Hi, I need you to design a wheeled robot that climbs the stay cables of bridges and films the sheath all round, with its cameras on arms we can re-aim. It's for our own monitoring research: five a year, for us and partner labs. We change instruments often and do our own repairs. Leave room for 0.5 kg of measuring gear, log where each picture was taken along the cable, and let us read cable tension from its vibration.

Cables are 80 to 200 mm across with ribs up to 5 mm high, at any slope up to upright, wet or dry, and up to 250 m long. It should run an hour on one charge, enough to go up and back. Use 24 V like our other gear, and ordinary action cameras in waterproof cases (3 mm fingers, M5 screw). Keep it under 15 kg and, set for a thin cable, within 700 high, 600 wide and 500 along the cable. Two people put it on and take it off without tools. It must stop short of the top anchorage, hold still if power or radio fails, and then be recoverable from the deck. Its safety line attachment takes 640 N along the cable. It should survive rain, stand up by itself and roll about the lab floor.

Aim for 9,000 euros each in parts and outside work. We have a machine room with mills, lathes, a welding bay, small printers and an electronics bench, and the usual outside firms for castings, mouldings, sheet metal, forgings, gears, powder printing, springs, composites, plating and paint.

# The design

**What the cable asks**

I start at the limits: 15 kg plus 0.5 kg of gear on a wet, upright cable. That is 15.5 × 9.81 = 152 N to lift by friction alone. I assume a wet friction of 0.3, so the driven wheels must press with at least 507 N. Going up and down 250 m in an hour needs 0.14 m/s.

**Three lines of grip**

Two opposed carriages would be simplest. My wheels are pairs of crowned tyres that form a groove, with the R30 crowns centred 21.45 from the wheel's middle. On a 200 cable the contact leans asin(21.45/130) = 9.5°, so a side load of 17% of the press lifts one tyre. Three carriages locate the cable without relying on the groove. One presses from below and two from above, at about 45°. The body hangs under the cable as a keel, which resists roll on sloping cables.

Which carriages drive? At the lowest setting the springs press the lower one with 492 N, and 0.3 × 492 = 148 N, which slips. The upper two each press with 492/(2 sin 46°) = 342 N on the thinnest cable. Together they hold 0.3 × 684 = 205 N, so I drive those and let the lower wheels run free.

Each upper carriage gets a 36 mm planetary gear motor of 4 N m and 43 rpm on its rear wheel, and a 5 mm pitch belt to the front wheel. The rolling radius is 37.6 to 38.6, so each motor needs 152 × 0.0386/2 = 2.9 N m before rolling loss. One motor would need 5.9. The speed is about 0.17 m/s.

**One hand sets every diameter**

Three carriages on separate screws would mean three strokes of 60 mm and three settings to balance. A motorised clamp would add an actuator, its mass and its cost for something done once per cable. Instead, each upper carriage swings on two pairs of links, pivoted in the body's horns and just below them. The inner links are 97.8 long and the outer 95.1, so the carriage turns from 46° to 39° as it opens and keeps facing the cable's middle.

A tail on each inner link works a 235 mm toggle rod. The rods cross and meet in one crosshead, so both sides open alike and the lower carriage sinks with them: 57 mm between the thinnest and the thickest cable.

An M6 tie rod closes the top. It is hinged on the left carriage and drops into a fork on the right. A knurled nut on a ball thrust bearing draws it up, and its ball-nosed sleeve locks the rod in the fork. I estimate the pull at twice the spring force on the thinnest cable: 2 × 780/20.1 mm² = 78 MPa in the thread.

Two springs of 12 N/mm between crosshead and lower carriage set the squeeze. They start at 2 × 12 × 16.5 = 396 N and have 16 mm of travel. A pointer and gauge plate show it, and the crew sets 4 to 10 mm, or 492 to 636 N. That leaves at least 6 mm for ribs.

**Getting over the ribs**

The lower wheels sit in a bogie that rocks 3.2° each way, so a 5 mm rib under one wheel lifts the slide by only 2.5. They are 160 apart and the upper ones 200, so upper and lower wheels meet a rib 20 mm apart, not at once. A longer wheelbase would steady the robot, but hoods behind and cameras in front must share 500 mm.

The lower carriage slides on acetal shoes in slots of the two frame plates. The clamp draws the horns together and narrows those slots, so I leave 0.6 a side and cut no windows beside the slot's foot.

**Seeing and measuring**

To see all of a 200 cable, three cameras would have to stand 200 from its centre (100/cos 60°), four only 141. I use four, two on posts from the body and two on the upper carriages. Slotted arms give slide and swing, and the finger mounts give tilt. The cameras have their own cells, so no wires run along the arms.

A magnetic ring on an idle lower wheel counts distance, because a driven wheel would also count its slip. An accelerometer on the lower carriage reads vibration with the motors stopped. A photoelectric sensor looks 400 ahead for the anchorage.

**When the power goes**

Each motor has a spring-applied brake of 0.06 N m, which is 0.06 × 139 = 8.3 N m at the wheel against 2.9 needed. The stop button or lost radio drops a relay. A dead robot is lowered by a second line on the brake levers, while the motors feed a 10 ohm resistor that governs the descent. Two eye bolts on the rear and two on the front take 320 N each; their nuts sit behind the frame plates, so the pull seats them.

The 24 V, 5 Ah pack holds 120 Wh, or 1.3 h at 90 W. The board lies in a gasketed box, and its leads pass slit rubber seals. The motor cables loop at the shoulders with slack for the links, and enter the pods through grommets.

**Making five a year**

The cost aim and this volume rule out moulds and castings for the structure. Frame plates, links, cheeks and arms are laser-cut 6061, with bearing seats, bush seats, threads and countersinks machined afterwards. Shafts, spacers and pins are turned. The upper rear wheel shafts are 42CrMo4, because the motor's torque enters through a socket with only 2 mm of wall under the bearing.

The two yellow covers are vacuum-formed in ABS over one tool; the front one is drilled for two eye bolts more. Hoods and shields are sintered PA12, which needs no tool and allows pods and bosses in one piece. The tyres are the exception: polyurethane moulded onto knurled, grooved aluminium hubs, so that they can neither turn nor walk off. Gear motors, belts, bearings and bushes are bought.

**Assembly and repair**

The rear frame plate lies down and takes spacers, cross bars and the board's box. The lower carriage with its linkage goes in as a unit, then the front plate closes the frame. Outer links, shields, motor cables, covers, base wheels and the instrument plate follow, then the other leads, floor and panels, then the upper carriages, tie rod and cameras. Four screws drop the floor with the battery. The bearings slide in their seats, so a cheek lifts off to change a belt; for a tyre, a bearing must be pulled off its shaft too. Eccentric cups take up the belt by 0.75 each way.

**Check against the brief**

- Cables of 80 to 200: met, but not shown at the top. Fully open, the tyres stand about 210 apart, which is a 200 cable over its ribs with nothing to spare for tolerances. The inner links must be slimmed at their outer stop, to open further.
- Wet, upright climbing with 0.5 kg: met by calculation on a smooth sheath, 205 N against 152.
- Room for the measuring gear: met. A plate of 96 by 50 with sixteen holes for M4 hangs beside the rear lower hood, on the hood's own screws, with 69 free between it and the safety line's eye. The lower carriage moves 76 from closed to fully open, so the plate begins 92 behind the middle, where the shield reaches only 86; with the bogie rocked, 1.5 is left. The gear shifts 0.5 × 9.81 × 117/160 = 3.6 N between the lower wheels, which press with at least 246 N each.
- 5 mm ribs: missed by calculation. I estimate 7 N m per motor at the lowest squeeze, but 9.4 at the highest on the thinnest upright cable, above the 8 N m peak. Wet tyres spin there: 7 N m takes 2 × 7/0.0376 = 372 N of grip, against 205. It needs motors with a peak above 9.4 N m, and tyres that grip at (2 × 9.4/0.0376)/(684 × 636/492) = 0.57 when wet, to be found by trial. Stronger motors would cost mass and money.
- One hour, and 250 m up and back: met by calculation, 1.3 h and 49 minutes.
- 24 V and the cameras' finger mounts: met, with a 24 V pack, 3 mm fingers and M5 screws.
- Mass: met as drawn, 13.5 kg by estimate, which leaves 1.5 for the stronger motors.
- Size: met, about 600 high, 520 wide and 410 along the cable.
- No tools: none needed, but the clamp nut is to be tried by hand. At 2 × 636 N and a thread friction of 0.15 it takes about 0.8 N m, or 50 N at its rim; if that is too stiff, it must be wider. Above 170 the upper cameras must first be swung aside, and socket screws would take a hex key there, so wing screws clamp their arms.
- Stopping at the anchorage: to be tested. The sensor sees about 225 mm beyond the foremost camera. Its line lies about 135 from the cable's middle, so it must move inward if your anchorages are under 270 across.
- Holding without power: met by calculation for the brakes alone. Up to 250 m of rescue line hangs on their levers and may lift them, so these need return springs that hold against its weight and the wind on it, yet yield to a pull below 205 − 152 = 53 N, where wet tyres would slide. Whether one spring setting does both is to be tested. The model below has neither these springs nor the motors and tyres that the ribs need, and must not be released without them.
- Recovery from the deck: missed by calculation at 5 mm ribs. By the torques above, a rib takes up to 9.4 − 2.9 = 6.5 N m per motor, and the weight gives 2.9. A hauling line on the rear eyes must add 2 × (6.5 − 2.9)/0.0376 = 191 N, and more on gentler slopes. On a smooth sheath: to be tested. I expect under 0.1 m/s.
- Safety line: met for a pull to the rear or to the front, 640/2 = 320 N on each eye rated at 75 kg, or 736 N. A line from above pulls forward to stop a slide. From the rear eyes it would have to pass the body, so the front plate has two eyes of its own, where the pull is straight and seats their nuts. How the line stops a slide is to be tested.
- Filming all round, place along the cable, tension, radio at 250 m and rain: to be tested. The cameras have no link to the odometer, so pictures must be matched to its count by time, which isn't in the model yet.
- Standing and rolling: met, on four 40 mm wheels, 192 by 179 apart. Four plain ones would roll only sideways, and castors would strike the covers when they swivel, so the two on the left are omni wheels: the robot rolls sideways and turns about the right pair.
- Cost: not costed, so 9,000 euros isn't shown; parts and outside work must be priced before release. Laser-cut plates, the shared cover tool, untooled hoods and the hand clamp serve it.

design.py (build123d, millimetres) builds the pieces and their assembly, and ends with product, the parts list, where each made piece names the folder of its shop programs. Its other words: bodies: what moves as one, the first standing still; joins: how the copies of a body hold; joints: a tree, each at 0 in the pose drawn; stops: copies that meet at the end of a range; loops: pins that close a linkage; couples: gears, screws, belts and cables; rolls: how it runs on the floor; springs: their two ends; cables: drawn only; order: each copy with the way it comes from, and how far; show: about six seconds of the product at work; along: threaded on before the wire is fixed; yearly: how many are made in a year; spec: the ratings, loads, sizes and flows of such a product; drives: what moves each axis; tools: tool points with their payload. Part 1 of 4:

FILE: design.py
"""Climbing robot that films the stay cables of bridges: three wheel carriages close round the cable, which runs along y."""

import math
from collections import defaultdict

from build123d import *


UP = (Align.CENTER, Align.CENTER, Align.MIN)
DOWN = (Align.CENTER, Align.CENTER, Align.MAX)
PITCH = {3: 0.5, 4: 0.7, 5: 0.8, 6: 1, 8: 1.25}  # ISO metric coarse
CORE = {3: 2.5, 4: 3.3, 5: 4.2, 6: 5, 8: 6.8}  # tap drills
CLEAR = {3: 3.4, 4: 4.5, 5: 5.5, 6: 6.6}  # clearance holes
SUNK = 2.24  # head of an ISO 10642 screw, in diameters
LEAD_IN = 0.4
RUN = 0.04  # comes off a shaft that runs in a bush or slides into a reamed hole
DOWEL_D, DOWEL_L, DOWEL_HOLE = 3, 10, 3.1  # ISO 2338


def polar(length, angle, start=(0, 0)):
    return start[0] + length * math.cos(math.radians(angle)), start[1] + length * math.sin(math.radians(angle))


def midway(a, b):
    return (a[0] + b[0]) / 2, (a[1] + b[1]) / 2


def heading(a, b):
    return math.degrees(math.atan2(b[1] - a[1], b[0] - a[0]))


def both_sides(points):
    return [(side * x, y) for x, y in points for side in (1, -1)]


# ---- Body: points are (x, z) on the right side; depths are measured along y from the middle
WAIST, SHOULDER_Z, KNEE_Z, KNEE_R, FLARE = 132, 326, 152, 150, 22.5
SHOULDER = WAIST + (SHOULDER_Z - KNEE_Z) * math.tan(math.radians(FLARE))
HORN, HORN_R, HORN_FOOT = (161, 360), 30, 180
LOWER_POST = (116, 249)
FRONT_EYE = (118, 205)  # for a safety line from above; the rear eyes take the lower posts' places
BASE_AXLE = (96, 20)
PLATE_Y, PLATE_T, PLATE_INSET, BOTTOM_Z = 50, 4, 4.5, 11
PLATE_FACE = PLATE_Y + PLATE_T
WAY_Z, WAY_R, WAY_TOP = 376, 107, 358  # room for a stay cable of 200 with ribs of 5
SLOT_W, SLOT_Z = 69.8, 128  # guides the lower carriage, and leaves it free when the clamp draws the horns together
WINDOWS = [[(44, 44), (44, 108), (-44, 108), (-44, 44)], [(78, 186), (108, 186), (108, 222), (78, 222)], [(72, 234), (102, 234), (102, 284), (72, 264)]]  # none beside the slot's foot, where the clamp bends the plate most
WINDOW_R = 8
SPACER_D, SPIGOT_D, JOURNAL_L = 12, 9, 16
SPACER_END, HORN_END = (3.5, 16), (10.5, 20)  # length of the spigot and depth of its M6
BAR_W, BAR_H, BAR_SCREW_Y, BAR_TAP, BAR_PIN = 20, 10, 36, 8, -6.5  # bars that the panels are screwed to, each clocked by a dowel
PANEL_T, PANEL_W, PANEL_BEND_R, DECK_X = 1.5, 99.6, 2, 162
PANEL_SCREWS_Z = (30, 95, 198, 305)
SWITCH_AT, SWITCH_CUT = (-21, 68), (13, 19.2)  # y, z in the right panel
STOP_Z, STOP_HOLE, BESIDE_STOP, M12_HOLE = 224, 16.2, 33, 12.2  # in the left panel: the stop button, between charging socket and aerial
FLOOR_L, FLOOR_T, FLOOR_Z, FLOOR_BAR_X = 260, 2, 11.5, 78
BATTERY, BATTERY_PLUG_X, BATTERY_PLUG = (132, 68, 38), 56, (14, 28, 16)
STRAP_X, STRAP_W, STRAP_T = 36, 16, 1.2
BOARD_W, BOARD_H, BOARD_T, BOARD_Z, BOARD_BAR_X, BOARD_PITCH, BOARD_LIFT, BOARD_HOLE = 86, 124, 1.6, 122, -57, 100, 5, 4.3
BOX, BOX_MOUTH, BOX_TOP, BOX_RIM, BOX_WALL, BOX_R = (99, 142), (87, 126), 32, 17, 2, 3  # keeps the weather off the board
LID_T, LID_SCREWS, LID_PILOT, GASKET_T, GASKET_GAP = 2, (93, 66), (2.3, 11), 3, 2
SEAL_W, SEAL_H, SEAL_T, SEAL_LIP, SEAL_SLIT, SEAL_SQUEEZE = {1: 80, -1: 30}, 14, 5, 2, 0.15, 1.6  # in the box's top (1) and bottom (-1)
CABLE_D, LEAD_D, POWER_D, PLUG_H = 5, 3, 6, 10
LEADS = {  # diameter; the seal that it passes, and where; its plug on the board
    "battery": (POWER_D, -1, -7, (-15, -49)),
    "switch": (POWER_D, -1, 7, (-1, -49)),
    "charger": (LEAD_D, 1, 33, (33, 37)),
    "stop": (LEAD_D, 1, 24, (24, 48)),
    "obstacle": (LEAD_D, 1, 15, (15, 48)),
    "accelerometer": (LEAD_D, 1, 6, (6, 48)),
    "odometer": (LEAD_D, 1, -3, (-3, 48)),
    "aerial": (LEAD_D, 1, -12, (-11, 37)),
    "right motor": (CABLE_D, 1, -22, (-36, -24)),
    "left motor": (CABLE_D, 1, -33, (-36, 1)),
}
CLIP_INSET, CLIPS_Z, CROSSING = 31, (265, 225), (61, 96)
LOOKOUT_AT, LOOKOUT_L, M12_NUT = (-54, 264), 50, (15, 2.5)  # looks ahead from behind the front shield
CLIP_T, CLIP_W, CLIP_LEG, CLIP_BEND, CLIP_HOLE, CLIP_H = 1.2, 10, 8, 1, 4.4, 2.6  # nylon P-clips
CLINCH_D = 8.7  # self-clinching nuts M6

# ---- Yellow covers
COVER_Y, COVER_T, COVER_RIM_Y, COVER_BOTTOM = 68, 2.6, 50.5, 7
COVER_OUTSIDE = [(COVER_Y, 119, 183), (64, 127, 193), (57, 131.3, 202.5), (COVER_RIM_Y, WAIST, 204)]  # depth, half width at the waist and at the shoulder
COVER_INSIDE = [(COVER_Y - COVER_T, 118.4, 182.5), (62, 125.2, 191), (56, 128.8, 199.8), (COVER_RIM_Y, 129.4, 201.1)]
NOTCH, NOTCH_R = (54, 187), 4
ARCH_FOOT_R, ARCH_TOP_R, ARCH_H, ARCH_CREST_R, ARCH_SKIRT = 33, 23, 12, 4, 10.5
RECESS_TOP, RECESS_HALF, RECESS_FOOT, RECESS_DEPTH, RECESS_SLOPE = 106, 41, 51, 4, 4
NAMEPLATE, NAMEPLATE_Z = (166, 30, 1), 132
SLEEVE_FLANGE_D, SLEEVE_BORE, SLEEVE_PILOT, COVER_HOLE = 18, 6.2, (9.1, 7), 10.5
BASE_WHEEL_D, BASE_WHEEL_T, BASE_WHEEL_EDGE, BASE_BORE, BASE_PLAY, AXLE_HOLE, STUB_THREAD, STUB_TAP = 40, 18, 1, 7, 0.1, 8, 13, 8
SHIELD_BACK, SHIELD_WALL, SHIELD_GAP, SHIELD_SLOT, SHIELD_SILL, SHIELD_TOP = 62, 2.5, 0.6, 64, 1.8, 372
SHIELD_PROFILE = [(NOTCH[1], COVER_Y), (236, 86), (322, 86), (350, COVER_Y), (SHIELD_TOP, COVER_Y)]  # z, depth
SHIELD_SCREWS, SHIELD_BOSS_D, SHIELD_RIM, SHIELD_RIM_T = [(68, 192), (114, 298)], 13, 14, 4.8
LINER_T, LINER_ANGLES, LINER_WIDE_TO, LINER_NARROW, LINER_BOSS_D, LINER_PILOT = 2.5, (-62, -11), -35, 64, 9, 2.7
LINER_SCREWS = [polar(WAY_R + LINER_BOSS_D / 2 + 1, angle, (0, WAY_Z)) for angle in (-58, -39)]

# ---- Carriages: X points away from the cable, Y along it, Z along the axles
AIM_Z, AIM, AXLE_R = 391, 45, 87  # the upper carriages point at this height, at this angle, with their axles so far out
LOWER_AXLE_Z, LOWER_AXLE_Y = 304, 80
WHEELBASE, GAUGE, CHEEK_T = 200, 44, 6
AXLE_Y, INNER, OUTER = WHEELBASE / 2, GAUGE / 2, GAUGE / 2 + CHEEK_T
BEARING_BORE, BEARING_D, BEARING_W, BEARING_LIP_D = 12, 21, 5, 18  # 6801
BEARING_SEAT = (BEARING_D + 0.01, BEARING_W + 0.1)  # H7, and deep enough for end float: a cheek lifts off its bearings by hand
HEX, HEX_PLAY, SHIM_T, SHAFT_END, SHAFT_RELIEF_D, DRIVE_END = 12.7, 0.05, 0.5, 27.5, 9, 29  # half-inch hexagon
SHAFT_SEAT_D, MOTOR_PLAY = BEARING_BORE + 0.005, 0.03  # k5 in the bearings; round the motor's shaft
HUB_D, HUB_W, HUB_HOLES, HUB_HOLE_D, HUB_PCD, HUB_GROOVE = 64, 14.4, 6, 14, 39, (60, 5)
TYRE_D, TYRE_CROWN_R, TYRE_EDGE_R = 78, 30, 1  # two crowned tyres make a groove, which stay cables of 80 to 200 touch 12 to 17 from its middle
PULLEY_TEETH, BELT_PITCH, BELT_W, PULLEY_W = 24, 5, 9, 14  # HTD 5M
CHEEK_L, CHEEK_HALF, CHEEK_TOP, CHEEK_TOP_L, CHEEK_R = 250, 24, 39, 112, 8  # under the hoods
CUP_D, CUP_THROW, CUP_HOLE_D, CUP_HOLE_PITCH = 30, 0.75, 2, 25.5  # the front axles lie in eccentric cups, turned with a pin spanner to tension the belts
JAW_END, JAW_STEP, JAW_SLIT, JAW_SCREW_Y, JAW_TAP = 132, (12, 122.5), 3, 127, 22  # the slit end of a cheek clamps its cup
HOOD_SCALLOP_R, HOOD_SCALLOP = 100, 3.5  # lets a rib of 5 pass under the hoods
ROD_NOTCH_W, ROD_NOTCH_X = 18, -6
FLANGE_SIZE, FLANGE_T, FLANGE_PITCH, FLANGE_BORE, FLANGE_DOWEL = 44, 7, 34, 13, (-8, 18)
MOTOR_D, MOTOR_LENGTHS, MOTOR_BOSS, MOTOR_PCD, MOTOR_SHAFT, MOTOR_FLAT, MOTOR_PLUG_Z = 36, (39.5, 57, 28), (22, 2.5), 28, (8, 20), (7, 15), -125
LEVER_Z, LEVER_L, LEVER_W, LEVER_T, LEVER_THROW = -108, 45, 8, 2, 25  # the brake's hand release, for the rescue line
LUG_T, LUG_R, LUG_PITCH, LUG_Z, LUG_SCREW_X, LUG_TAP = 10, 10, 42, -42, 9, 11
LUG_Y = PLATE_FACE - LUG_T / 2
TIE_SPACER_D = 10
BLOCK_X, BLOCK_W, BLOCK_SCREW, BLOCK_TAP = (23, 40.5), 48, (28, 17), 10
HOOD_SCREWS = [(7, 120), (30, 33)]
HOOD_X, HOOD_END, HOOD_GAP, HOOD_WALL, HOOD_R = (-31, 46), 146, 10, 2, 7
CROWN_H, CROWN_FOOT, CROWN_TOP, CROWN_R, CROWN_SPANS = 7, 44, 38, 4, {"front": (104, 84), "rear": (136, 128)}
POD_W, POD_X, POD_ENDS, POD_R, GROMMET_HOLE = 50, (-23, 38), (-170, -164), 4, 22  # the grommet's hole passes the motor's plug
LOWER_CHEEK_X, LOWER_CHEEK_L, LOWER_TIE = (-15, 34), 256, (25, 120)  # above and below the lower axles
BOGIE_X, BOGIE_SCREW = 20, (10, 11)  # the lower cheeks rock on two shoulder screws, so that both wheels press alike over a rib
LOWER_HOOD_X, LOWER_HOOD_Y, LOWER_HOOD_R, LOWER_HOOD_SCREWS = (-6, 47), 60, 4, [(8, 116), (26, 98)]
INSTRUMENT_X, INSTRUMENT_Y, INSTRUMENT_T, INSTRUMENT_AT, INSTRUMENT_PITCH = (2, 98), (92, 142), 3, (73, 117), 12  # clear of the shield, also when the bogie rocks
SEAT_L, SEAT_W, SEAT_X, SEAT_SCREW_Y = 40, 41.6, (12, 54), 14
SLIDE_X, SLIDE_R, LEG_Y, LEG_BOTTOM = (37, 54), 2, (38, 56), 112
SHOE_X, SHOE_SCREWS_X, SHOE_SCREW_Y, SHOE_H, SHOE_NOSE, SHOE_PLAY = (46, LEG_BOTTOM), (54, 104), 43.5, 14, 7.5, 0.2
SKIRT_X, SKIRT_W, SKIRT_T, SKIRT_SCREWS_X, SKIRT_TAP = (39, 138), 80, 1.5, (72, 94), 6
SCALE_ZERO, SCALE_STEP, SCALE_BAND, SCALE_SLOT, TICK = 63, 2, (4, 10), 4, (4, 10, 0.2, 0.3)  # the squeeze is set between the long ticks: 500 to 640 N
POINTER_D, POINTER_Y, POINTER_SUNK, POINTER_KNEE, POINTER_R, POINTER_GLUE = 3, 14, 12, 29, 6, 0.05
RING_D, RING_BORE, RING_W, READER, READER_GAP, READER_SCREWS, READER_ANGLE = 51, 20, 10, (25, 35, 10), 0.5, (43, 28), 15
SENSOR, SENSOR_PITCH, SENSOR_TAP = (10, 30, 20), 22, 8  # accelerometer

# ---- Links: each upper carriage rides on two pairs of links. The inner are a little the longer, so that it turns to face the middle of
# every stay cable; their tails work the lower carriage through toggle rods, whose dead centre lies 16 degrees beyond the outer stop
LINK_T, BUSH_FLANGE, PIN_D, PIN_L, AXIAL_PLAY, SIDE_PLAY = 6, 1, 8, 8, 0.4, 0.2
PIN_HEAD, PIN_GROOVE, PIN_END = (13, 3), (6, 0.8), 2  # the groove takes a DIN 6799 clip 6
SMALL_BUSH_L, LARGE_BUSH_L, LONG_BUSH_L, PIVOT_RING_L = 7.5, 7, 15, 6
BUSH_OD = {PIN_D: 10, SPACER_D: 14}
LINK_STAND = SIDE_PLAY + BUSH_FLANGE + LINK_T / 2
OUTER_LINK_Y, INNER_LINK_Y = PLATE_FACE + LINK_STAND, PLATE_FACE - LUG_T - LINK_STAND
CARRIAGE = polar(AXLE_R, AIM, (0, AIM_Z))
OUTER_PIN, INNER_PIN = [polar(LUG_Z, AIM + 90, polar(way * LUG_PITCH / 2, AIM, CARRIAGE)) for way in (1, -1)]
INNER_PIVOT = (138.5, 332.5)
LINK_L, LINK_ANGLE = math.dist(HORN, OUTER_PIN), heading(HORN, OUTER_PIN)
INNER_L, INNER_ANGLE = math.dist(INNER_PIVOT, INNER_PIN), heading(INNER_PIVOT, INNER_PIN)
OUTER_HUB_R, OUTER_END_R, OUTER_BAR_R, BRACE_AT, BRACE_D, BRACE_TAP = 28, 11, 13, 30, 10, 12
INNER_HUB_R, INNER_END_R, TAIL_END_R, TAIL_L, TAIL_ANGLE = 13, 10, 9, 57, -62
TAIL = polar(TAIL_L, TAIL_ANGLE, INNER_PIVOT)
TAIL_SHAFT_D, TAIL_SHOULDER, TAIL_RING_L, TAIL_SEAT_D, TAIL_SEAT_L, TAIL_TAP = 12, 20.8, 8, 6, 5.7, 9
TOGGLE_L, TOGGLE_W, TOGGLE_Y = 235, 12, {1: 32.5, -1: 24.5}  # the rods cross, so each side has planes of its own
CROSSHEAD_PIN_X, CROSSHEAD_L, CROSSHEAD_T, CROSSHEAD_BOSS = 34, 88, 20, 20
CROSSHEAD_Z = TAIL[1] - math.sqrt(TOGGLE_L**2 - (TAIL[0] + CROSSHEAD_PIN_X) ** 2)
SPRING_X, SPRING_D, SPRING_WIRE, SPRING_COILS, SPRING_PRELOAD, SPRING_TRAVEL = 11, 20, 3, 14, 16.5, 16  # 12 N/mm each, 400 to 780 N together
SPRING_L = round(LOWER_AXLE_Z - SEAT_X[1] - CROSSHEAD_Z - CROSSHEAD_T / 2, 1)
GUIDE_D, GUIDE_THREAD, GUIDE_TAP, TOMMY_D, TOMMY_Z = 12, 13, 10, 4, 55
CLOSED, STOP_ALONG = -9.5, 22  # the links' inner stop: a stay cable of 80 is gripped at 8 degrees in, one of 200 at 28 degrees out
INNER_TAPER = math.degrees(math.asin((INNER_HUB_R - INNER_END_R) / INNER_L))
STOP_BAR = polar(INNER_HUB_R + SPACER_D / 2, INNER_ANGLE - CLOSED - INNER_TAPER + 90, polar(STOP_ALONG, INNER_ANGLE - CLOSED - INNER_TAPER, INNER_PIVOT))
OPEN = INNER_ANGLE + INNER_TAPER - heading(INNER_PIVOT, HORN) - math.degrees(math.asin((INNER_HUB_R + SPACER_D / 2) / math.dist(INNER_PIVOT, HORN)))

# ---- Tie rod
ROD_D, ROD_L, ROD_HINGE = 6, 350, (35, 9)  # the hinge in the left carriage's X and Z, so high that the rod clears the ribs of the thickest stay cable
ROD_X, ROD_Z = polar(ROD_HINGE[1], AIM + 90, polar(ROD_HINGE[0], AIM, CARRIAGE))
EYE_R, EYE_W, EYE_L, EYE_TAP, EYE_PIN_D, EYE_BORE, EYE_SLOT, EYE_FLOOR = 6.5, 10, 24, 11, 6, 6.1, 10.4, 1
ROD_START = EYE_L - EYE_TAP + 1.5
SLOT_EDGE = (BLOCK_X[1] - ROD_HINGE[0], ROD_HINGE[1] - EYE_FLOOR)  # the rod, thrown back, lies on this edge
ROD_THROWN = 180 - AIM + math.degrees(math.atan2(SLOT_EDGE[1], SLOT_EDGE[0]) - math.asin(EYE_W / 2 / math.hypot(*SLOT_EDGE)))
FORK_SLOT, FORK_FLOOR, FORK_SEAT_D, FORK_SEAT = 6.6, 4.5, 12, -3  # a ball seat, and its centre's place along the rod, outward from the hinge's mirror point
ROD_DROPPED = -math.degrees(math.asin((FORK_FLOOR - ROD_D / 2) / (2 * ROD_X + FORK_SEAT - math.sqrt((FORK_SEAT_D / 2) ** 2 - FORK_FLOOR**2))))
NUT_D, NUT_T, NUT_EDGE, NUT_AT, NUT_HUB = 32, 8, 1, 53, (16, 10)  # the knob lies so far from the seat
NUT_POCKET, THRUST, THRUST_RACE, DRAG_SCREW = (12.1, 9), (6, 12, 4.5), 1.5, (4, 10)  # ball thrust bearing F6-12M
THRUST_D, THRUST_BORE, THRUST_GROOVE, THRUST_CORD = 10, 6.5, (9, 2.5, 1), 2  # the sleeve under the nut; an O-ring keeps it in, and grit out
THRUST_END = NUT_AT - NUT_HUB[1] + NUT_POCKET[1] - THRUST[2]
BALL_D, BALL_H, BALL_THREAD = 20, 18, 11

# ---- Cameras: their posts and arms carry 1.5 N each, and are no handles
POST_D, POST_START, POST_L, POST_THREADS, CAMERA_BAR_Y = 6, 44.5, 130, (35, 15), 165
ARM_T, CAMERA_BAR_W, ARM_SLOT = 3, 22, 5.3
SHORT_ARM, LONG_ARM = (17, 68, 14), (80, 138, 20)  # where the slot starts and ends, and the width
ARM_LIFT, MOUNT_H, MOUNT_D, FINGER_T, FINGER_R = 6, 14, 22, 3, 7.5  # action camera finger mount, M5
CASE, CASE_Z, CASE_WALL, DOOR_T, LENS_AT, BEZEL = (66, 34, 50), 14, 3, 6, (13, 48), 34
LOWER_CAMERAS = {1: (40, 27, 53, -6), -1: (19, 25, 45, -4)}  # side: reach, the arm's angle, aim and tilt, as set by hand
UPPER_CAMERAS = {1: (94, 34, 2, -12), -1: (114, 23, -4, 7)}
CAMERA_RANGES = {  # from those settings until something meets; a swing without one, and each pan, goes all round
    "lower right camera": {"tilt": [-90, 78]},
    "lower left camera": {"tilt": [-90, 78], "swing": [-37, 131]},
    "upper right camera": {"tilt": [-82, 92], "swing": [-17, 140], "pan after": {"upper left camera arm.turn": -30}},
    "upper left camera": {"tilt": [-102, 72], "swing": [-146, 56]},
}


def carriage_at(arm):
    """Where the right carriage's axles lie, and its aim, when the inner links stand so far open."""
    pin = polar(INNER_L, INNER_ANGLE - arm, INNER_PIVOT)
    span = math.dist(pin, HORN)
    aim = heading(pin, HORN) + math.degrees(math.acos((span**2 + LUG_PITCH**2 - LINK_L**2) / (2 * span * LUG_PITCH)))
    return polar(-LUG_Z, aim + 90, polar(LUG_PITCH / 2, aim, pin)), aim


def flank(z, inset=0):
    """The point at height z of the side's outer face, moved square to it into the body, and the face's lean there."""
    lean = FLARE if z > KNEE_Z else 0
    return polar(-inset, -lean, (WAIST + max(z - KNEE_Z, 0) * math.tan(math.radians(FLARE)), z)), lean


PANEL_BARS = [flank(z, PANEL_T + BAR_W / 2) for z in PANEL_SCREWS_Z]
FLOOR_BAR = (FLOOR_BAR_X, FLOOR_Z + FLOOR_T + BAR_W / 2)
BOARD_BARS = [(BOARD_BAR_X, BOARD_Z + way * BOARD_PITCH / 2) for way in (-1, 1)]
BARS = [(at, -lean) for at, lean in PANEL_BARS] + [(FLOOR_BAR, 90)] + [(at, 0) for at in BOARD_BARS]
CLIPS = [flank(z, CLIP_INSET) for z in CLIPS_Z] + [(CROSSING, 90)]
SPACERS = [HORN, INNER_PIVOT, STOP_BAR, BASE_AXLE]
BRACE = polar(-BRACE_AT, AIM + 90, OUTER_PIN)
READER_HOLES = [polar(way * READER_SCREWS[1] / 2, READER_ANGLE, polar(READER_SCREWS[0], READER_ANGLE - 90, (0, LOWER_AXLE_Y))) for way in (1, -1)]


def pierce(d):
    Cylinder(d / 2, 400, mode=Mode.SUBTRACT)


def tap(d, depth):
    """A blind thread, drilled three pitches deeper."""
    Cylinder(d / 2, depth, align=DOWN, mode=Mode.SUBTRACT)
    Cylinder(CORE[d] / 2, depth + 3 * PITCH[d], align=DOWN, mode=Mode.SUBTRACT)


def lead_in(d):
    Cone(d / 2, d / 2 + LEAD_IN, LEAD_IN, align=DOWN, mode=Mode.SUBTRACT)


def bore(d, thick):
    """A reamed hole with a lead-in at both faces, which lie evenly about the place."""
    pierce(d)
    with Locations(*[facing((0, 0, way * thick / 2), (0, 0, way)) for way in (1, -1)]):
        lead_in(d)


def countersink(d):
    pierce(CLEAR[d])
    Cone(CLEAR[d] / 2, SUNK * d / 2, (SUNK * d - CLEAR[d]) / 2, align=DOWN, mode=Mode.SUBTRACT)


def facing(point, way):
    """A place whose z axis points that way."""
    return Plane(point, z_dir=way).location


def lobe(a, ra, b, rb):
    """Two circles and the tangents between them."""
    way = heading(a, b)
    spread = math.degrees(math.acos((ra - rb) / math.dist(a, b)))
    with BuildSketch() as outline:
        with BuildLine():
            back = ThreePointArc(polar(ra, way + spread, a), polar(-ra, way, a), polar(ra, way - spread, a))
            front = ThreePointArc(polar(rb, way - spread, b), polar(rb, way, b), polar(rb, way + spread, b))
            Line(back @ 1, front @ 0)
            Line(front @ 1, back @ 0)
        make_face()
    return outline.sketch


def torso(waist, shoulder, bottom, top):
    """The waisted outline of the body."""
    reach = waist + (shoulder - waist) * (top - KNEE_Z) / (SHOULDER_Z - KNEE_Z)
    with BuildSketch() as outline:
        Polygon((-waist, bottom), (waist, bottom), (waist, KNEE_Z), (reach, top), (-reach, top), (-waist, KNEE_Z), align=None)
        fillet(outline.vertices().filter_by_position(Axis.Y, KNEE_Z - 1, KNEE_Z + 1), KNEE_R)
    return outline.sketch


def horn_tangent(point, way):
    """Where a line from that point touches the right horn."""
    return polar(HORN_R, heading(HORN, point) + way * math.degrees(math.acos(HORN_R / math.dist(point, HORN))), HORN)


def horned(*inside):
    """All that lies under the shoulders, the horns and the notch between them; inside: the notch's corners from the middle out."""
    foot = (HORN_FOOT, SHOULDER_Z)
    with BuildSketch() as outline:
        with BuildLine():
            Polyline((0, 0), (SHOULDER + 20, 0), (SHOULDER + 20, SHOULDER_Z), foot, horn_tangent(foot, 1))
            ThreePointArc(horn_tangent(foot, 1), polar(HORN_R, 60, HORN), horn_tangent(inside[-1], -1))
            Polyline(horn_tangent(inside[-1], -1), *inside[::-1], (0, inside[0][1]), (0, 0))
        make_face()
        mirror(about=Plane.YZ)
    return outline.sketch


# ---------------------------------------------------------------- body


PLATE_HOLES = {
    "spigots": (SPIGOT_D, SPACERS),
    "nuts": (CLINCH_D, [LOWER_POST, FRONT_EYE]),
    "bars": (CLEAR[4], [at for at, _ in BARS]),
    "dowels": (DOWEL_D, [polar(BAR_PIN, angle, at) for at, angle in BARS]),
    "lookout": (M12_HOLE, [LOOKOUT_AT]),
    "liners": (4, LINER_SCREWS),
    "tapped": (4, SHIELD_SCREWS + [at for at, _ in CLIPS]),
}


def make_frame_plate():
    with BuildPart() as plate:
        with BuildSketch():
            add(torso(WAIST - PLATE_INSET, SHOULDER - PLATE_INSET - 1, BOTTOM_Z, HORN[1] + 2 * HORN_R))
            add(horned((math.sqrt(WAY_R**2 - (WAY_Z - WAY_TOP) ** 2), WAY_TOP)), mode=Mode.INTERSECT)
            with Locations((0, WAY_Z)):
                Circle(WAY_R, mode=Mode.SUBTRACT)
            with Locations((0, SLOT_Z)):
                RectangleRounded(SLOT_W, WAY_Z - SLOT_Z, 3, align=(Align.CENTER, Align.MIN), mode=Mode.SUBTRACT)
            with BuildSketch(mode=Mode.SUBTRACT) as windows:
                for corners in WINDOWS:
                    Polygon(*corners, align=None)
                fillet(windows.vertices(), WINDOW_R)
                mirror(about=Plane.YZ)
        extrude(amount=PLATE_T)
        for d, points in PLATE_HOLES.values():
            with Locations(*both_sides(points)):
                pierce(d)
        with Locations(*[facing((*at, 0), (0, 0, -1)) for at in both_sides(SPACERS)]):
            lead_in(SPIGOT_D)
        with Locations(*[facing((*at, 0), (0, 0, -1)) for at in both_sides(PLATE_HOLES["dowels"][1])]):
            lead_in(DOWEL_D)
    return plate.part


def frame_spacer(spigot, thread):
    with BuildPart() as spacer:
        Cylinder(SPACER_D / 2, PLATE_Y - JOURNAL_L, align=UP)
        Cylinder((SPACER_D - RUN) / 2, PLATE_Y, align=UP)  # the inner links turn here
        chamfer(spacer.edges().group_by(Axis.Z)[-1], LEAD_IN)
        Cylinder((SPIGOT_D - RUN) / 2, PLATE_Y + spigot, align=UP)
        chamfer(spacer.edges().group_by(Axis.Z)[-1], LEAD_IN)
        with Locations((0, 0, PLATE_Y + spigot)):
            tap(6, thread)
        mirror(about=Plane.XY)
    return spacer.part


def make_frame_spacer():
    return frame_spacer(*SPACER_END)


def make_horn_spacer():
    return frame_spacer(*HORN_END)  # its spigots run on into the sleeves of the outer links


def make_cross_bar():
    with BuildPart() as bar:
        Box(BAR_W, BAR_H, 2 * PLATE_Y)
        with Locations(*[facing((0, 0, way * PLATE_Y), (0, 0, way)) for way in (1, -1)]):
            tap(4, BAR_TAP)
        with Locations(*[facing((BAR_PIN, 0, way * PLATE_Y), (0, 0, way)) for way in (1, -1)]):
            Cylinder(DOWEL_HOLE / 2, DOWEL_L - PLATE_T + 1, align=DOWN, mode=Mode.SUBTRACT)
        with Locations(*[facing((0, 0, way * BAR_SCREW_Y), (1, 0, 0)) for way in (1, -1)]):
            pierce(4)
    return bar.part


def side_panel():
    """The sheet of a side panel in x and z, its width along Z: upright, rolled out to the flare, and folded in as a deck."""
    with BuildPart() as panel:
        with BuildSketch():
            for inset, mode in ((0, Mode.ADD), (PANEL_T, Mode.SUBTRACT)):
                with BuildSketch(mode=mode) as skin:
                    knee = (WAIST - inset, KNEE_Z + inset * math.tan(math.radians(FLARE / 2)))
                    corner = (knee[0] + (SHOULDER_Z - inset - knee[1]) * math.tan(math.radians(FLARE)), SHOULDER_Z - inset)
                    Polygon((0, BOTTOM_Z), (knee[0], BOTTOM_Z), knee, corner, (0, corner[1]), align=None)
                    fillet(skin.vertices().sort_by_distance(knee)[0], KNEE_R + inset)
                    fillet(skin.vertices().sort_by_distance(corner)[0], PANEL_BEND_R + PANEL_T - inset)
            with Locations((0, SHOULDER_Z)):
                Rectangle(2 * DECK_X, 4 * PANEL_T, mode=Mode.SUBTRACT)
        extrude(amount=PANEL_W / 2, both=True)
        for z in PANEL_SCREWS_Z:
            at, lean = flank(z)
            with Locations(*[facing((*at, way * BAR_SCREW_Y), (*polar(1, -lean), 0)) for way in (1, -1)]):
                Cylinder(CLEAR[4] / 2, 4 * PANEL_T, mode=Mode.SUBTRACT)
    return panel.part


def make_right_panel():
    with BuildPart() as panel:
        add(side_panel())
        with Locations((WAIST, SWITCH_AT[1], -SWITCH_AT[0])):
            Box(4 * PANEL_T, SWITCH_CUT[1], SWITCH_CUT[0], mode=Mode.SUBTRACT)  # rocker switch 21 x 15
    return panel.part


def make_left_panel():
    (x, z), lean = flank(STOP_Z)
    with BuildPart() as panel:
        add(side_panel())
        with Locations(facing((x, z, 0), (*polar(1, -lean), 0))):
            pierce(STOP_HOLE)  # stop button 16
        with Locations(*[facing((x, z, way * BESIDE_STOP), (*polar(1, -lean), 0)) for way in (1, -1)]):
            pierce(M12_HOLE)  # charging socket and aerial
    return panel.part


def make_floor():
    with BuildPart() as floor:
        with BuildSketch():
            RectangleRounded(FLOOR_L, PANEL_W, 2)
            with GridLocations(2 * FLOOR_BAR_X, 2 * BAR_SCREW_Y, 2, 2):
                Circle(CLEAR[4] / 2, mode=Mode.SUBTRACT)
            with GridLocations(2 * STRAP_X, BATTERY[1] + STRAP_T, 2, 2):
                SlotCenterToCenter(STRAP_W + 1, 4, mode=Mode.SUBTRACT)
        extrude(amount=FLOOR_T)
    return floor.part


def cover_form(levels, wall):
    """The drawn shape of a cover, before it is trimmed; with wall, the room inside it."""
    face, top = levels[0][0], HORN[1] + HORN_R + 10
    with BuildPart() as form:
        loft([Plane.XY.offset(y) * torso(waist, shoulder, -30, top) for y, waist, shoulder in levels], ruled=True)
        with Locations(*[(*at, COVER_Y - wall / 2) for at in both_sides([BASE_AXLE])]):  # wheel arches
            Cone(ARCH_FOOT_R - wall, ARCH_TOP_R - wall / 2, ARCH_H - wall / 2, align=UP)
            Cone(ARCH_FOOT_R - wall + 1, ARCH_FOOT_R - wall, ARCH_SKIRT, align=DOWN)
        fillet(form.edges().group_by(Axis.Z)[-1], ARCH_CREST_R - wall)
        grow = wall * math.tan(math.atan2(RECESS_DEPTH, RECESS_SLOPE) / 2)
        lean = (RECESS_FOOT - RECESS_HALF) / (RECESS_TOP - COVER_BOTTOM)
        sections = []
        for depth, inset in ((0, -grow), (RECESS_DEPTH, RECESS_SLOPE - grow)):
            with BuildSketch(Plane.XY.offset(face - depth), mode=Mode.PRIVATE) as section:
                half, foot = RECESS_HALF - inset, RECESS_HALF - inset + lean * (RECESS_TOP - inset + 40)
                Polygon((-foot, -40), (foot, -40), (half, RECESS_TOP - inset), (-half, RECESS_TOP - inset), align=None)
                fillet(section.vertices().group_by(Axis.Y)[-1], 7 - inset)
            sections.append(section.sketch)
        loft(sections, ruled=True, mode=Mode.SUBTRACT)
    return form.part


def cover_outline():
    with BuildSketch() as outline:
        add(horned(NOTCH))
        fillet(outline.vertices().filter_by_position(Axis.Y, NOTCH[1] - 1, NOTCH[1] + 1), NOTCH_R)
        fillet(outline.vertices().filter_by(lambda v: abs(abs(v.X) - HORN_FOOT) + abs(v.Y - SHOULDER_Z) < 1), 2.2)  # router bit
        Rectangle(4 * SHOULDER, 2 * COVER_BOTTOM, mode=Mode.SUBTRACT)
    return outline.sketch


def make_cover():
    with BuildPart() as cover:
        add(cover_form(COVER_OUTSIDE, 0))
        add(cover_form(COVER_INSIDE, COVER_T), mode=Mode.SUBTRACT)
        extrude(cover_outline(), amount=2 * COVER_Y, dir=(0, 0, 1), mode=Mode.INTERSECT)
        with Locations(*both_sides([HORN, LOWER_POST])):
            pierce(COVER_HOLE)
        with Locations(*both_sides([BASE_AXLE])):
            pierce(AXLE_HOLE)
    return cover.part


def make_front_cover():
    with BuildPart() as cover:
        add(make_cover())
        with Locations(*both_sides([FRONT_EYE])):
            pierce(COVER_HOLE)
    return cover.part


def make_nameplate():
    with BuildPart() as plate:
        with BuildSketch():
            RectangleRounded(*NAMEPLATE[:2], 1.5)
        extrude(amount=NAMEPLATE[2])
    return plate.part


def shield_form(wall):
    """The black chin in the cover's notch; with wall, the room inside it."""
    tip = horn_tangent(NOTCH, -1)
    lean = (tip[0] - NOTCH[0]) / (tip[1] - NOTCH[1])
    inset = SHIELD_GAP + wall
    edge = [(NOTCH[0] + lean * (z - NOTCH[1]) - inset * math.hypot(1, lean), z) for z in (NOTCH[1] + inset, SHIELD_TOP - wall)]
    with BuildPart() as form:
        with BuildSketch(Plane.XY.offset(SHIELD_BACK - wall)) as outline:
            Polygon(*edge, (0, WAY_TOP - 50 - wall), (0, edge[0][1]), align=None)
            fillet(outline.vertices().sort_by_distance(edge[0])[0], NOTCH_R + 1 - wall)
            mirror(about=Plane.YZ)
            with Locations((0, WAY_Z)):
                Circle(WAY_R + wall, mode=Mode.SUBTRACT)
            with Locations((0, NOTCH[1] + SHIELD_SILL - 2 * wall)):
                Rectangle(SHIELD_SLOT + 2 * wall, WAY_Z, align=(Align.CENTER, Align.MIN), mode=Mode.SUBTRACT)
        extrude(amount=COVER_Y)
        with BuildSketch(Plane.YZ):
            Polygon((NOTCH[1], 0), (SHIELD_TOP, 0), *[(z, y - 1.1 * wall) for z, y in SHIELD_PROFILE[::-1]], align=None)
        extrude(amount=SHOULDER, both=True, mode=Mode.INTERSECT)
    return form.part


def make_shield():
    behind = COVER_Y - COVER_T - SHIELD_GAP
    with BuildPart() as shield:
        add(shield_form(0))
        with BuildSketch(Plane.XY.offset(behind - SHIELD_RIM_T)):  # a rim behind the cover carries the screw bosses
            (low, high), foot, sill = SHIELD_SCREWS, NOTCH[1] - SHIELD_RIM, NOTCH[1] + SHIELD_SILL
            Polygon((0, foot), (low[0] - 8, foot), low, high, (high[0] - 16, high[1]), (NOTCH[0] - 6, sill), (0, sill), align=None)
            mirror(about=Plane.YZ)
        extrude(amount=SHIELD_RIM_T)
        add(shield_form(SHIELD_WALL), mode=Mode.SUBTRACT)
        with Locations(*[(*at, PLATE_FACE) for at in both_sides(SHIELD_SCREWS)]):
            Cylinder(SHIELD_BOSS_D / 2, behind - PLATE_FACE, align=UP)
            Cylinder(CLEAR[4] / 2, behind - PLATE_FACE, align=UP, mode=Mode.SUBTRACT)
            with Locations((0, 0, 4)):
                Cylinder(4.25, behind - PLATE_FACE - 4, align=UP, mode=Mode.SUBTRACT)
    return shield.part


def make_front_shield():
    with BuildPart() as shield:
        add(make_shield())
        with Locations(LOOKOUT_AT):
            pierce(M12_HOLE + 1)
    return shield.part


def liner_section(end, bosses):
    with BuildSketch() as section:
        with Locations((0, WAY_Z)):
            Circle(WAY_R + LINER_T)
            Circle(WAY_R, mode=Mode.SUBTRACT)
        Polygon((0, WAY_Z), polar(2 * WAY_R, LINER_ANGLES[0], (0, WAY_Z)), polar(2 * WAY_R, end, (0, WAY_Z)), align=None, mode=Mode.INTERSECT)
        for at in bosses:
            with Locations(at):
                Circle(LINER_BOSS_D / 2)
                Circle(LINER_PILOT / 2, mode=Mode.SUBTRACT)
            fillet(section.vertices().filter_by(lambda v: abs(math.dist((v.X, v.Y), (0, WAY_Z)) - WAY_R - LINER_T) < 0.01).sort_by_distance(at)[:2], 1)
    return section.sketch


def make_liner():
    with BuildPart() as liner:
        extrude(liner_section(LINER_WIDE_TO, LINER_SCREWS), amount=PLATE_Y, both=True)
        extrude(liner_section(LINER_ANGLES[1], []), amount=LINER_NARROW / 2, both=True)  # narrow between the inner links
    return liner.part


SLEEVE_STEPS = (BUSH_FLANGE + LINK_T + AXIAL_PLAY, COVER_Y - COVER_T - PLATE_FACE, COVER_Y - PLATE_FACE)


def make_pivot_sleeve():
    with BuildPart() as sleeve:
        Cylinder((SPACER_D - RUN) / 2, SLEEVE_STEPS[0], align=UP)  # journal of an outer link
        with Locations((0, 0, SLEEVE_STEPS[0])):
            Cylinder(SLEEVE_FLANGE_D / 2, SLEEVE_STEPS[1] - SLEEVE_STEPS[0], align=UP)
        Cylinder(SPIGOT_D / 2, SLEEVE_STEPS[2], align=UP)  # passes the cover, so that the nut doesn't crush it
        chamfer(sleeve.edges().group_by(Axis.Z)[0] + sleeve.edges().group_by(Axis.Z)[-1], LEAD_IN)
        pierce(SLEEVE_BORE)
        Cylinder(SLEEVE_PILOT[0] / 2, SLEEVE_PILOT[1], align=UP, mode=Mode.SUBTRACT)
    return sleeve.part


STUB_BODY = COVER_Y + ARCH_H - COVER_T - 0.5 - PLATE_FACE
STUB_L = COVER_Y + ARCH_H + 0.5 + BASE_WHEEL_T + AXIAL_PLAY - PLATE_FACE


def stud(d, length):
    """A threaded end that points down from its shoulder, with a relief and a chamfer."""
    relief, root = 2 * PITCH[d], d / 2 - 0.75 * PITCH[d]
    with BuildSketch(Plane.XZ) as section:
        Polygon((0, 0), (root, 0), (root, -relief), (d / 2, -relief), (d / 2, d / 2 - root - length), (root, -length), (0, -length), align=None)
    return section.sketch


def make_wheel_stub():
    with BuildPart() as stub:
        with BuildSketch():
            RegularPolygon(HEX / 2, 6, major_radius=False)
        extrude(amount=STUB_BODY)
        Cylinder((BASE_BORE - BASE_PLAY) / 2, STUB_L, align=UP)
        chamfer(stub.edges().group_by(Axis.Z)[-1], LEAD_IN)
        with Locations((0, 0, STUB_L)):
            tap(4, STUB_TAP)
        revolve(stud(6, STUB_THREAD), Axis.Z)
    return stub.part


def make_base_wheel():
    with BuildPart() as wheel:
        Cylinder(BASE_WHEEL_D / 2, BASE_WHEEL_T, align=UP)
        chamfer(wheel.edges().filter_by(GeomType.CIRCLE), BASE_WHEEL_EDGE)
        with Locations((0, 0, BASE_WHEEL_T / 2)):
            bore(BASE_BORE, BASE_WHEEL_T)
    return wheel.part


def make_control_board():
    with BuildPart() as board:
        with BuildSketch():
            RectangleRounded(BOARD_W, BOARD_H, 2)
            with GridLocations(2 * BAR_SCREW_Y, BOARD_PITCH, 2, 2):
                Circle(BOARD_HOLE / 2, mode=Mode.SUBTRACT)
        extrude(amount=BOARD_T)
    return board.part


SEAL_Y = (BOX[1] + BOX_MOUTH[1]) / 4


def make_board_box():
    """The board's underside lies on Z = 0."""
    floor = BOX_WALL - BOARD_LIFT
    with BuildPart() as box:
        with BuildSketch(Plane.XY.offset(-BOARD_LIFT)):
            RectangleRounded(*BOX, BOX_R)
        extrude(amount=BOARD_LIFT + BOX_TOP)
        with BuildSketch(Plane.XY.offset(floor)):
            RectangleRounded(BOX[0] - 2 * BOX_WALL, BOX[1] - 2 * BOX_WALL, BOX_R)
        extrude(amount=BOX_TOP - BOX_RIM - floor, mode=Mode.SUBTRACT)
        with BuildSketch():
            RectangleRounded(*BOX_MOUTH, 2)
        extrude(amount=BOX_TOP, mode=Mode.SUBTRACT)
        with GridLocations(2 * BAR_SCREW_Y, BOARD_PITCH, 2, 2):  # the board's screws draw these onto the cross bars
            Cylinder(4.5, BOARD_LIFT, align=DOWN)
            pierce(CLEAR[4])
        for end, wide in SEAL_W.items():
            with Locations((0, end * SEAL_Y, BOX_TOP)):
                Box(wide, SEAL_T, SEAL_H, align=DOWN, mode=Mode.SUBTRACT)
                Box(wide - 2 * SEAL_LIP, 4 * SEAL_T, SEAL_H - SEAL_LIP, align=DOWN, mode=Mode.SUBTRACT)
        with Locations((0, 0, BOX_TOP)), GridLocations(*LID_SCREWS, 2, 3):
            Cylinder(LID_PILOT[0] / 2, LID_PILOT[1], align=DOWN, mode=Mode.SUBTRACT)
    return box.part


def lid_outline(hole):
    with BuildSketch() as outline:
        RectangleRounded(*BOX, BOX_R)
        with GridLocations(*LID_SCREWS, 2, 3):
            Circle(hole / 2, mode=Mode.SUBTRACT)
    return outline.sketch


def make_box_lid():
    with BuildPart() as lid:
        extrude(lid_outline(3.2), amount=LID_T)
    return lid.part


def make_lid_gasket():
    with BuildPart() as gasket:
        with BuildSketch():
            add(lid_outline(3))
            RectangleRounded(*BOX_MOUTH, 2, mode=Mode.SUBTRACT)
        extrude(amount=GASKET_T)
    return gasket.part


def seal_holes(end):
    return [(x, d) for d, seal, x, _ in LEADS.values() if seal == end]


def seal_outline(end):
    with BuildSketch() as outline:
        Rectangle(SEAL_W[end] + SEAL_SQUEEZE, SEAL_H)
        for x, d in seal_holes(end):
            with Locations((x, 0)):
                Circle(d / 2, mode=Mode.SUBTRACT)
    return outline.sketch


def cable_seal(end):
    """Each lead is laid in through a slit, with its plug on; the box squeezes the slits shut, and so grips the leads."""
    with BuildPart() as seal:
        extrude(seal_outline(end), amount=SEAL_T / 2, both=True)
        with Locations(*[(x, SEAL_H / 2) for x, _ in seal_holes(end)]):
            Box(SEAL_SLIT, SEAL_H, SEAL_T, mode=Mode.SUBTRACT)
    return seal.part


def make_top_seal():
    return cable_seal(1)


def make_bottom_seal():
    return cable_seal(-1)


# ---------------------------------------------------------------- links


LINK_END, LINK_TAIL, LINK_BRACE = polar(LINK_L, LINK_ANGLE), polar(TAIL_L, TAIL_ANGLE), (BRACE[0] - HORN[0], BRACE[1] - HORN[1])
INNER_END = polar(INNER_L, INNER_ANGLE)
LINK_BORES = {  # H7
    "outer": [((0, 0), BUSH_OD[SPACER_D]), (LINK_END, BUSH_OD[PIN_D])],
    "inner": [((0, 0), BUSH_OD[SPACER_D]), (INNER_END, BUSH_OD[PIN_D]), (LINK_TAIL, TAIL_SEAT_D)],
    "toggle": [((0, 0), BUSH_OD[PIN_D]), ((TOGGLE_L, 0), BUSH_OD[PIN_D])],
}


def link_bores(link):
    for at, d in LINK_BORES[link]:
        with Locations(at):
            bore(d, LINK_T)


def make_outer_link():
    root = polar(OUTER_HUB_R - OUTER_BAR_R, AIM)
    with BuildPart() as link:
        with BuildSketch() as outline:
            add(lobe(root, OUTER_BAR_R - 0.5, LINK_END, OUTER_END_R))
            Circle(OUTER_HUB_R)
            fillet(outline.vertices().filter_by(lambda v: abs(math.hypot(v.X, v.Y) - OUTER_HUB_R) < 0.01 and v.X < 0), 10)
            with Locations(LINK_BRACE):
                Circle(CLEAR[5] / 2, mode=Mode.SUBTRACT)
        extrude(amount=LINK_T / 2, both=True)
        link_bores("outer")
    return link.part


def make_link_brace():
    with BuildPart() as brace:
        Cylinder(BRACE_D / 2, OUTER_LINK_Y - LINK_T / 2, align=UP)
        chamfer(brace.edges().group_by(Axis.Z)[-1], LEAD_IN)
        with Locations((0, 0, OUTER_LINK_Y - LINK_T / 2)):
            tap(5, BRACE_TAP)
        mirror(about=Plane.XY)
    return brace.part


def make_inner_link():
    with BuildPart() as link:
        with BuildSketch():
            add(lobe((0, 0), INNER_HUB_R, INNER_END, INNER_END_R))
            add(lobe((0, 0), INNER_HUB_R, LINK_TAIL, TAIL_END_R))
        extrude(amount=LINK_T / 2, both=True)
        link_bores("inner")
    return link.part


TAIL_SHAFT_END = INNER_LINK_Y - LINK_T / 2 + TAIL_SEAT_L


def make_tail_shaft():
    with BuildPart() as shaft:
        Cylinder(TAIL_SHAFT_D / 2, TAIL_SHOULDER, align=UP)
        Cylinder((PIN_D - RUN) / 2, INNER_LINK_Y - LINK_T / 2, align=UP)  # the toggle rods turn here
        Cylinder((TAIL_SEAT_D - RUN) / 2, TAIL_SHAFT_END, align=UP)
        chamfer(shaft.edges().group_by(Axis.Z)[-1], LEAD_IN / 2)
        with Locations((0, 0, TAIL_SHAFT_END)):
            tap(4, TAIL_TAP)
        mirror(about=Plane.XY)
    return shaft.part


def make_toggle_rod():
    with BuildPart() as rod:
        with BuildSketch() as outline:
            Rectangle(TOGGLE_L, TOGGLE_W, align=(Align.MIN, Align.CENTER))
            with Locations((0, 0), (TOGGLE_L, 0)):
                Circle(TAIL_END_R)
            fillet(outline.vertices().filter_by(lambda v: abs(abs(v.Y) - TOGGLE_W / 2) < 0.01), 10)
        extrude(amount=LINK_T / 2, both=True)
        link_bores("toggle")
    return rod.part


CROSSHEAD_HALF = {side: y - LINK_T / 2 - BUSH_FLANGE for side, y in TOGGLE_Y.items()}


def make_crosshead():
    with BuildPart() as head:
        with BuildSketch() as outline:
            Rectangle(CROSSHEAD_L, 2 * CROSSHEAD_HALF[-1])
            with Locations((-CROSSHEAD_PIN_X, 0)):
                Rectangle(CROSSHEAD_BOSS, 2 * CROSSHEAD_HALF[1])
            fillet(outline.vertices().filter_by(lambda v: abs(v.X + CROSSHEAD_PIN_X - CROSSHEAD_BOSS / 2) + abs(abs(v.Y) - CROSSHEAD_HALF[-1]) < 0.1), 5)
            fillet(outline.vertices().filter_by(lambda v: abs(v.X) > CROSSHEAD_L / 2 - 0.1 or abs(v.Y) > CROSSHEAD_HALF[1] - 0.1), 2)
        extrude(amount=CROSSHEAD_T / 2, both=True)
        with GridLocations(2 * SPRING_X, 0, 2, 1):
            bore(BUSH_OD[PIN_D], CROSSHEAD_T)
        for side, half in CROSSHEAD_HALF.items():
            with Locations(facing((-side * CROSSHEAD_PIN_X, 0, 0), (0, 1, 0))):
                bore(PIN_D, 2 * half)
        with Locations((0, POINTER_Y, CROSSHEAD_T / 2)):
            Cylinder((POINTER_D + POINTER_GLUE) / 2, POINTER_SUNK, align=DOWN, mode=Mode.SUBTRACT)
    return head.part


POINTER_FOOT = CROSSHEAD_Z + CROSSHEAD_T / 2 - POINTER_SUNK
POINTER_H, POINTER_REACH = round(LOWER_AXLE_Z - SCALE_ZERO - POINTER_FOOT, 1), LEG_Y[1] + SKIRT_T + 0.5 - POINTER_Y


def make_pointer():
    """Rises from the crosshead between the toggle rods, and reaches round the seat block into the gauge plate's slot."""
    with BuildPart() as pointer:
        with BuildLine(Plane.YZ) as path:
            FilletPolyline((0, 0), (0, POINTER_H - POINTER_KNEE), (POINTER_KNEE, POINTER_H), (POINTER_REACH, POINTER_H), radius=POINTER_R)
        with BuildSketch():
            Circle(POINTER_D / 2)
        sweep(path=path.line)
    return pointer.part


LINK_GRIP, CROSSHEAD_GRIP = PIN_L + LUG_T + SIDE_PLAY, 2 * (CROSSHEAD_HALF[1] + PIN_L)


def headed_pin(grip):
    """Its head stands on Z = 0, and the clip's groove begins so far below."""
    with BuildPart() as pin:
        Cylinder(PIN_HEAD[0] / 2, PIN_HEAD[1], align=UP)
        Cylinder((PIN_D - RUN) / 2, grip + PIN_GROOVE[1] + PIN_END, align=DOWN)
        chamfer(pin.edges().group_by(Axis.Z)[0] + pin.edges().group_by(Axis.Z)[-1], LEAD_IN)
        with Locations((0, 0, -grip)):
            Cylinder(PIN_D, PIN_GROOVE[1], align=DOWN, mode=Mode.SUBTRACT)
            Cylinder(PIN_GROOVE[0] / 2, PIN_GROOVE[1], align=DOWN)
    return pin.part


def make_link_pin():
    return headed_pin(LINK_GRIP)


def make_crosshead_pin():
    return headed_pin(CROSSHEAD_GRIP)


GUIDE_L = LOWER_AXLE_Z - SEAT_X[1] - CROSSHEAD_Z + CROSSHEAD_T / 2 + BUSH_FLANGE
GUIDE_STEP = GUIDE_L - BUSH_FLANGE - CROSSHEAD_T - SPRING_TRAVEL


def make_spring_guide():
    with BuildPart() as guide:
        Cylinder(GUIDE_D / 2, GUIDE_STEP, align=UP)  # its step ends the springs' travel
        Cylinder((PIN_D - RUN) / 2, GUIDE_L, align=UP)
        chamfer(guide.edges().group_by(Axis.Z)[-1], LEAD_IN)
        with Locations((0, 0, GUIDE_L)):
            tap(5, GUIDE_TAP)
        revolve(stud(8, GUIDE_THREAD), Axis.Z)
        with Locations(facing((0, 0, TOMMY_Z), (0, 1, 0))):  # a tommy bar tightens it
            pierce(TOMMY_D)
    return guide.part


def make_spring():
    with BuildPart() as spring:
        Cylinder(SPRING_D / 2, SPRING_L, align=UP)  # the room that its coils take, as fitted
        pierce(SPRING_D - 2 * SPRING_WIRE)
    return spring.part


def make_lug():
    high = -LUG_Z - OUTER
    with BuildPart() as lug:
        with BuildSketch():
            SlotCenterToCenter(LUG_PITCH, 2 * LUG_R)
            Rectangle(LUG_PITCH + 2 * LUG_R, high, align=(Align.CENTER, Align.MIN))
        extrude(amount=LUG_T / 2, both=True)
        with GridLocations(LUG_PITCH, 0, 2, 1):
            bore(PIN_D, LUG_T)
        with Locations(*[facing((way * LUG_SCREW_X, high, 0), (0, 1, 0)) for way in (1, -1)]):
            tap(5, LUG_TAP)
    return lug.part

# ---------------------------------------------------------------- carriages


def bearing_seat():
    """For a 6801 bearing, in an inner face that lies on Z = 0."""
    Cylinder(BEARING_SEAT[0] / 2, BEARING_SEAT[1], align=DOWN, mode=Mode.SUBTRACT)
    lead_in(BEARING_SEAT[0])
    pierce(BEARING_LIP_D)


def both_ends(points):
    return [(x, way * y) for x, y in points for way in (1, -1)]


FLANGE_HOLES = [(way * FLANGE_PITCH / 2, AXLE_Y + end * FLANGE_PITCH / 2) for way in (1, -1) for end in (1, -1)]
FLANGE_DOWELS = [(x, AXLE_Y + y) for x, y in both_ends([FLANGE_DOWEL])]
ARM_CLAMP, CUP_AT = (FLANGE_PITCH / 2, FLANGE_PITCH / 2 - AXLE_Y), (CUP_THROW, -AXLE_Y)
JAW_SCREW = facing((JAW_STEP[0], -JAW_SCREW_Y, -CHEEK_T / 2), (1, 0, 0))
CHEEK_SUNK = both_ends([(LUG_SCREW_X, LUG_Y), (-LUG_SCREW_X, LUG_Y), BLOCK_SCREW])


def upper_cheek_outline():
    ridge = [(CHEEK_TOP, CHEEK_TOP_L / 2), (CHEEK_HALF, CHEEK_TOP_L / 2 + CHEEK_TOP - CHEEK_HALF)]
    with BuildSketch() as outline:
        Polygon((-CHEEK_HALF, -JAW_END), (CHEEK_HALF, -JAW_END), *[(x, -y) for x, y in ridge[::-1]], *ridge, (CHEEK_HALF, CHEEK_L / 2), (-CHEEK_HALF, CHEEK_L / 2), align=None)
        fillet(outline.vertices(), CHEEK_R)
        with Locations((ROD_NOTCH_X, 0)):  # passes the tie rod
            RectangleRounded(2 * CHEEK_TOP, ROD_NOTCH_W, 4, align=(Align.MIN, Align.CENTER), mode=Mode.SUBTRACT)
        with Locations((JAW_STEP[0], -JAW_STEP[1])):  # seats the clamp's screw
            RectangleRounded(CHEEK_HALF, CHEEK_HALF, 1.5, align=(Align.MIN, Align.MAX), mode=Mode.SUBTRACT)
    return outline.sketch


def make_upper_cheek():
    """Its inner face lies on Z = 0, and its rear end toward +Y."""
    with BuildPart() as cheek:
        extrude(upper_cheek_outline(), amount=-CHEEK_T)
        with Locations((0, AXLE_Y)):
            bearing_seat()
        with Locations(CUP_AT):
            pierce(CUP_D)
            lead_in(CUP_D)
            Box(JAW_SLIT, JAW_END, 4 * CHEEK_T, align=(Align.CENTER, Align.MAX, Align.CENTER), mode=Mode.SUBTRACT)
        with Locations(JAW_SCREW):
            tap(3, JAW_TAP)
            Cylinder(CLEAR[3] / 2, JAW_STEP[0] - CUP_THROW, align=DOWN, mode=Mode.SUBTRACT)
        with Locations(*FLANGE_HOLES, ARM_CLAMP):
            pierce(5)
        with Locations(*FLANGE_DOWELS):
            pierce(DOWEL_D)
        with Locations(*both_ends(HOOD_SCREWS)):
            pierce(4)
        with Locations(*[facing((*at, -CHEEK_T), (0, 0, -1)) for at in CHEEK_SUNK]):
            countersink(5)
    return cheek.part


def make_mirror_cheek():
    with BuildPart() as cheek:
        add(mirror(make_upper_cheek(), about=Plane.XZ, mode=Mode.PRIVATE))
    return cheek.part


def make_eccentric_cup():
    with BuildPart() as cup:
        Cylinder((CUP_D - RUN) / 2, CHEEK_T, align=DOWN)
        chamfer(cup.edges().filter_by(GeomType.CIRCLE), LEAD_IN)
        with Locations((-CUP_THROW, 0)):
            bearing_seat()
        with GridLocations(0, CUP_HOLE_PITCH, 1, 2):
            pierce(CUP_HOLE_D)
    return cup.part


CHEEK_WINDOW = (-1, 50, 16)  # X of its middle, its length and width


def make_lower_cheek():
    with BuildPart() as cheek:
        with BuildSketch() as outline:
            (top, bottom), end, rim = LOWER_CHEEK_X, LOWER_CHEEK_L / 2, LOWER_HOOD_X[0]
            Polygon((top, 0), (bottom, 0), (bottom, end), (rim, end), (rim, LOWER_AXLE_Y - top + rim - top), (top, LOWER_AXLE_Y - top), align=None)
            mirror(about=Plane.XZ)
            fillet(outline.vertices(), 4)
            with Locations((CHEEK_WINDOW[0], 0)):  # passes the sensors' cables
                SlotOverall(*CHEEK_WINDOW[1:], rotation=90, mode=Mode.SUBTRACT)
        extrude(amount=-CHEEK_T)
        with GridLocations(0, 2 * LOWER_AXLE_Y, 1, 2):
            bearing_seat()
        with Locations((BOGIE_X, 0)):
            pierce(BUSH_OD[PIN_D])
            lead_in(BUSH_OD[PIN_D])
        with Locations(*both_ends(LOWER_HOOD_SCREWS)):
            pierce(4)
        with Locations(*both_ends(READER_HOLES)):
            pierce(3)
        with Locations((LOWER_TIE[0], -LOWER_TIE[1])):  # each cheek takes the other's screw
            pierce(5)
        with Locations(facing((*LOWER_TIE, -CHEEK_T), (0, 0, -1))):
            countersink(5)
    return cheek.part


SEAT_SCREWS, SLIDE_CLIP = both_ends([(sum(SLIDE_X) / 2, SEAT_SCREW_Y)]), (sum(SLIDE_X) / 2, 0)
SHOE_HOLES, SKIRT_HOLES = both_ends([(x, SHOE_SCREW_Y) for x in SHOE_SCREWS_X]), both_ends([(x, (SEAT_W + CHEEK_T) / 2) for x in SKIRT_SCREWS_X])
SLIDE_FACE, SLIDE_CORNER = SEAT_W / 2 + CHEEK_T, (SLIDE_X[0] + SLIDE_R - BOGIE_X, LEG_Y[1] - SLIDE_R)
BOGIE_ROCK = math.degrees(math.acos((LOWER_CHEEK_X[1] + SLIDE_R - BOGIE_X) / math.hypot(*SLIDE_CORNER))) - heading((0, 0), SLIDE_CORNER)  # until the cheeks meet that corner


def make_slide_plate():
    with BuildPart() as plate:
        with BuildSketch() as outline:
            Polygon((SLIDE_X[0], 0), (SLIDE_X[1], 0), (SLIDE_X[1], LEG_Y[0]), (LEG_BOTTOM, LEG_Y[0]), (LEG_BOTTOM, LEG_Y[1]), (SLIDE_X[0], LEG_Y[1]), align=None)
            mirror(about=Plane.XZ)
            fillet(outline.vertices(), SLIDE_R)
        extrude(amount=CHEEK_T)
        with Locations(*SHOE_HOLES, SLIDE_CLIP):
            pierce(4)
        with Locations(*[(*at, CHEEK_T) for at in SEAT_SCREWS]):
            countersink(5)
        with Locations(*[facing((x, way * LEG_Y[1], CHEEK_T / 2), (0, way, 0)) for x in SKIRT_SCREWS_X for way in (1, -1)]):
            tap(3, SKIRT_TAP)
    return plate.part


def make_skirt():
    """Shuts the shield's slot under the lower hood."""
    with BuildPart() as skirt:
        with BuildSketch():
            with Locations((sum(SKIRT_X) / 2, 0)):
                RectangleRounded(SKIRT_X[1] - SKIRT_X[0], SKIRT_W, 3)
            with Locations(*SKIRT_HOLES):
                Circle(CLEAR[3] / 2, mode=Mode.SUBTRACT)
        extrude(amount=SKIRT_T)
    return skirt.part


TICKS = [(SCALE_ZERO - travel, TICK[travel in SCALE_BAND]) for travel in range(0, SPRING_TRAVEL + 1, SCALE_STEP)]  # X and length
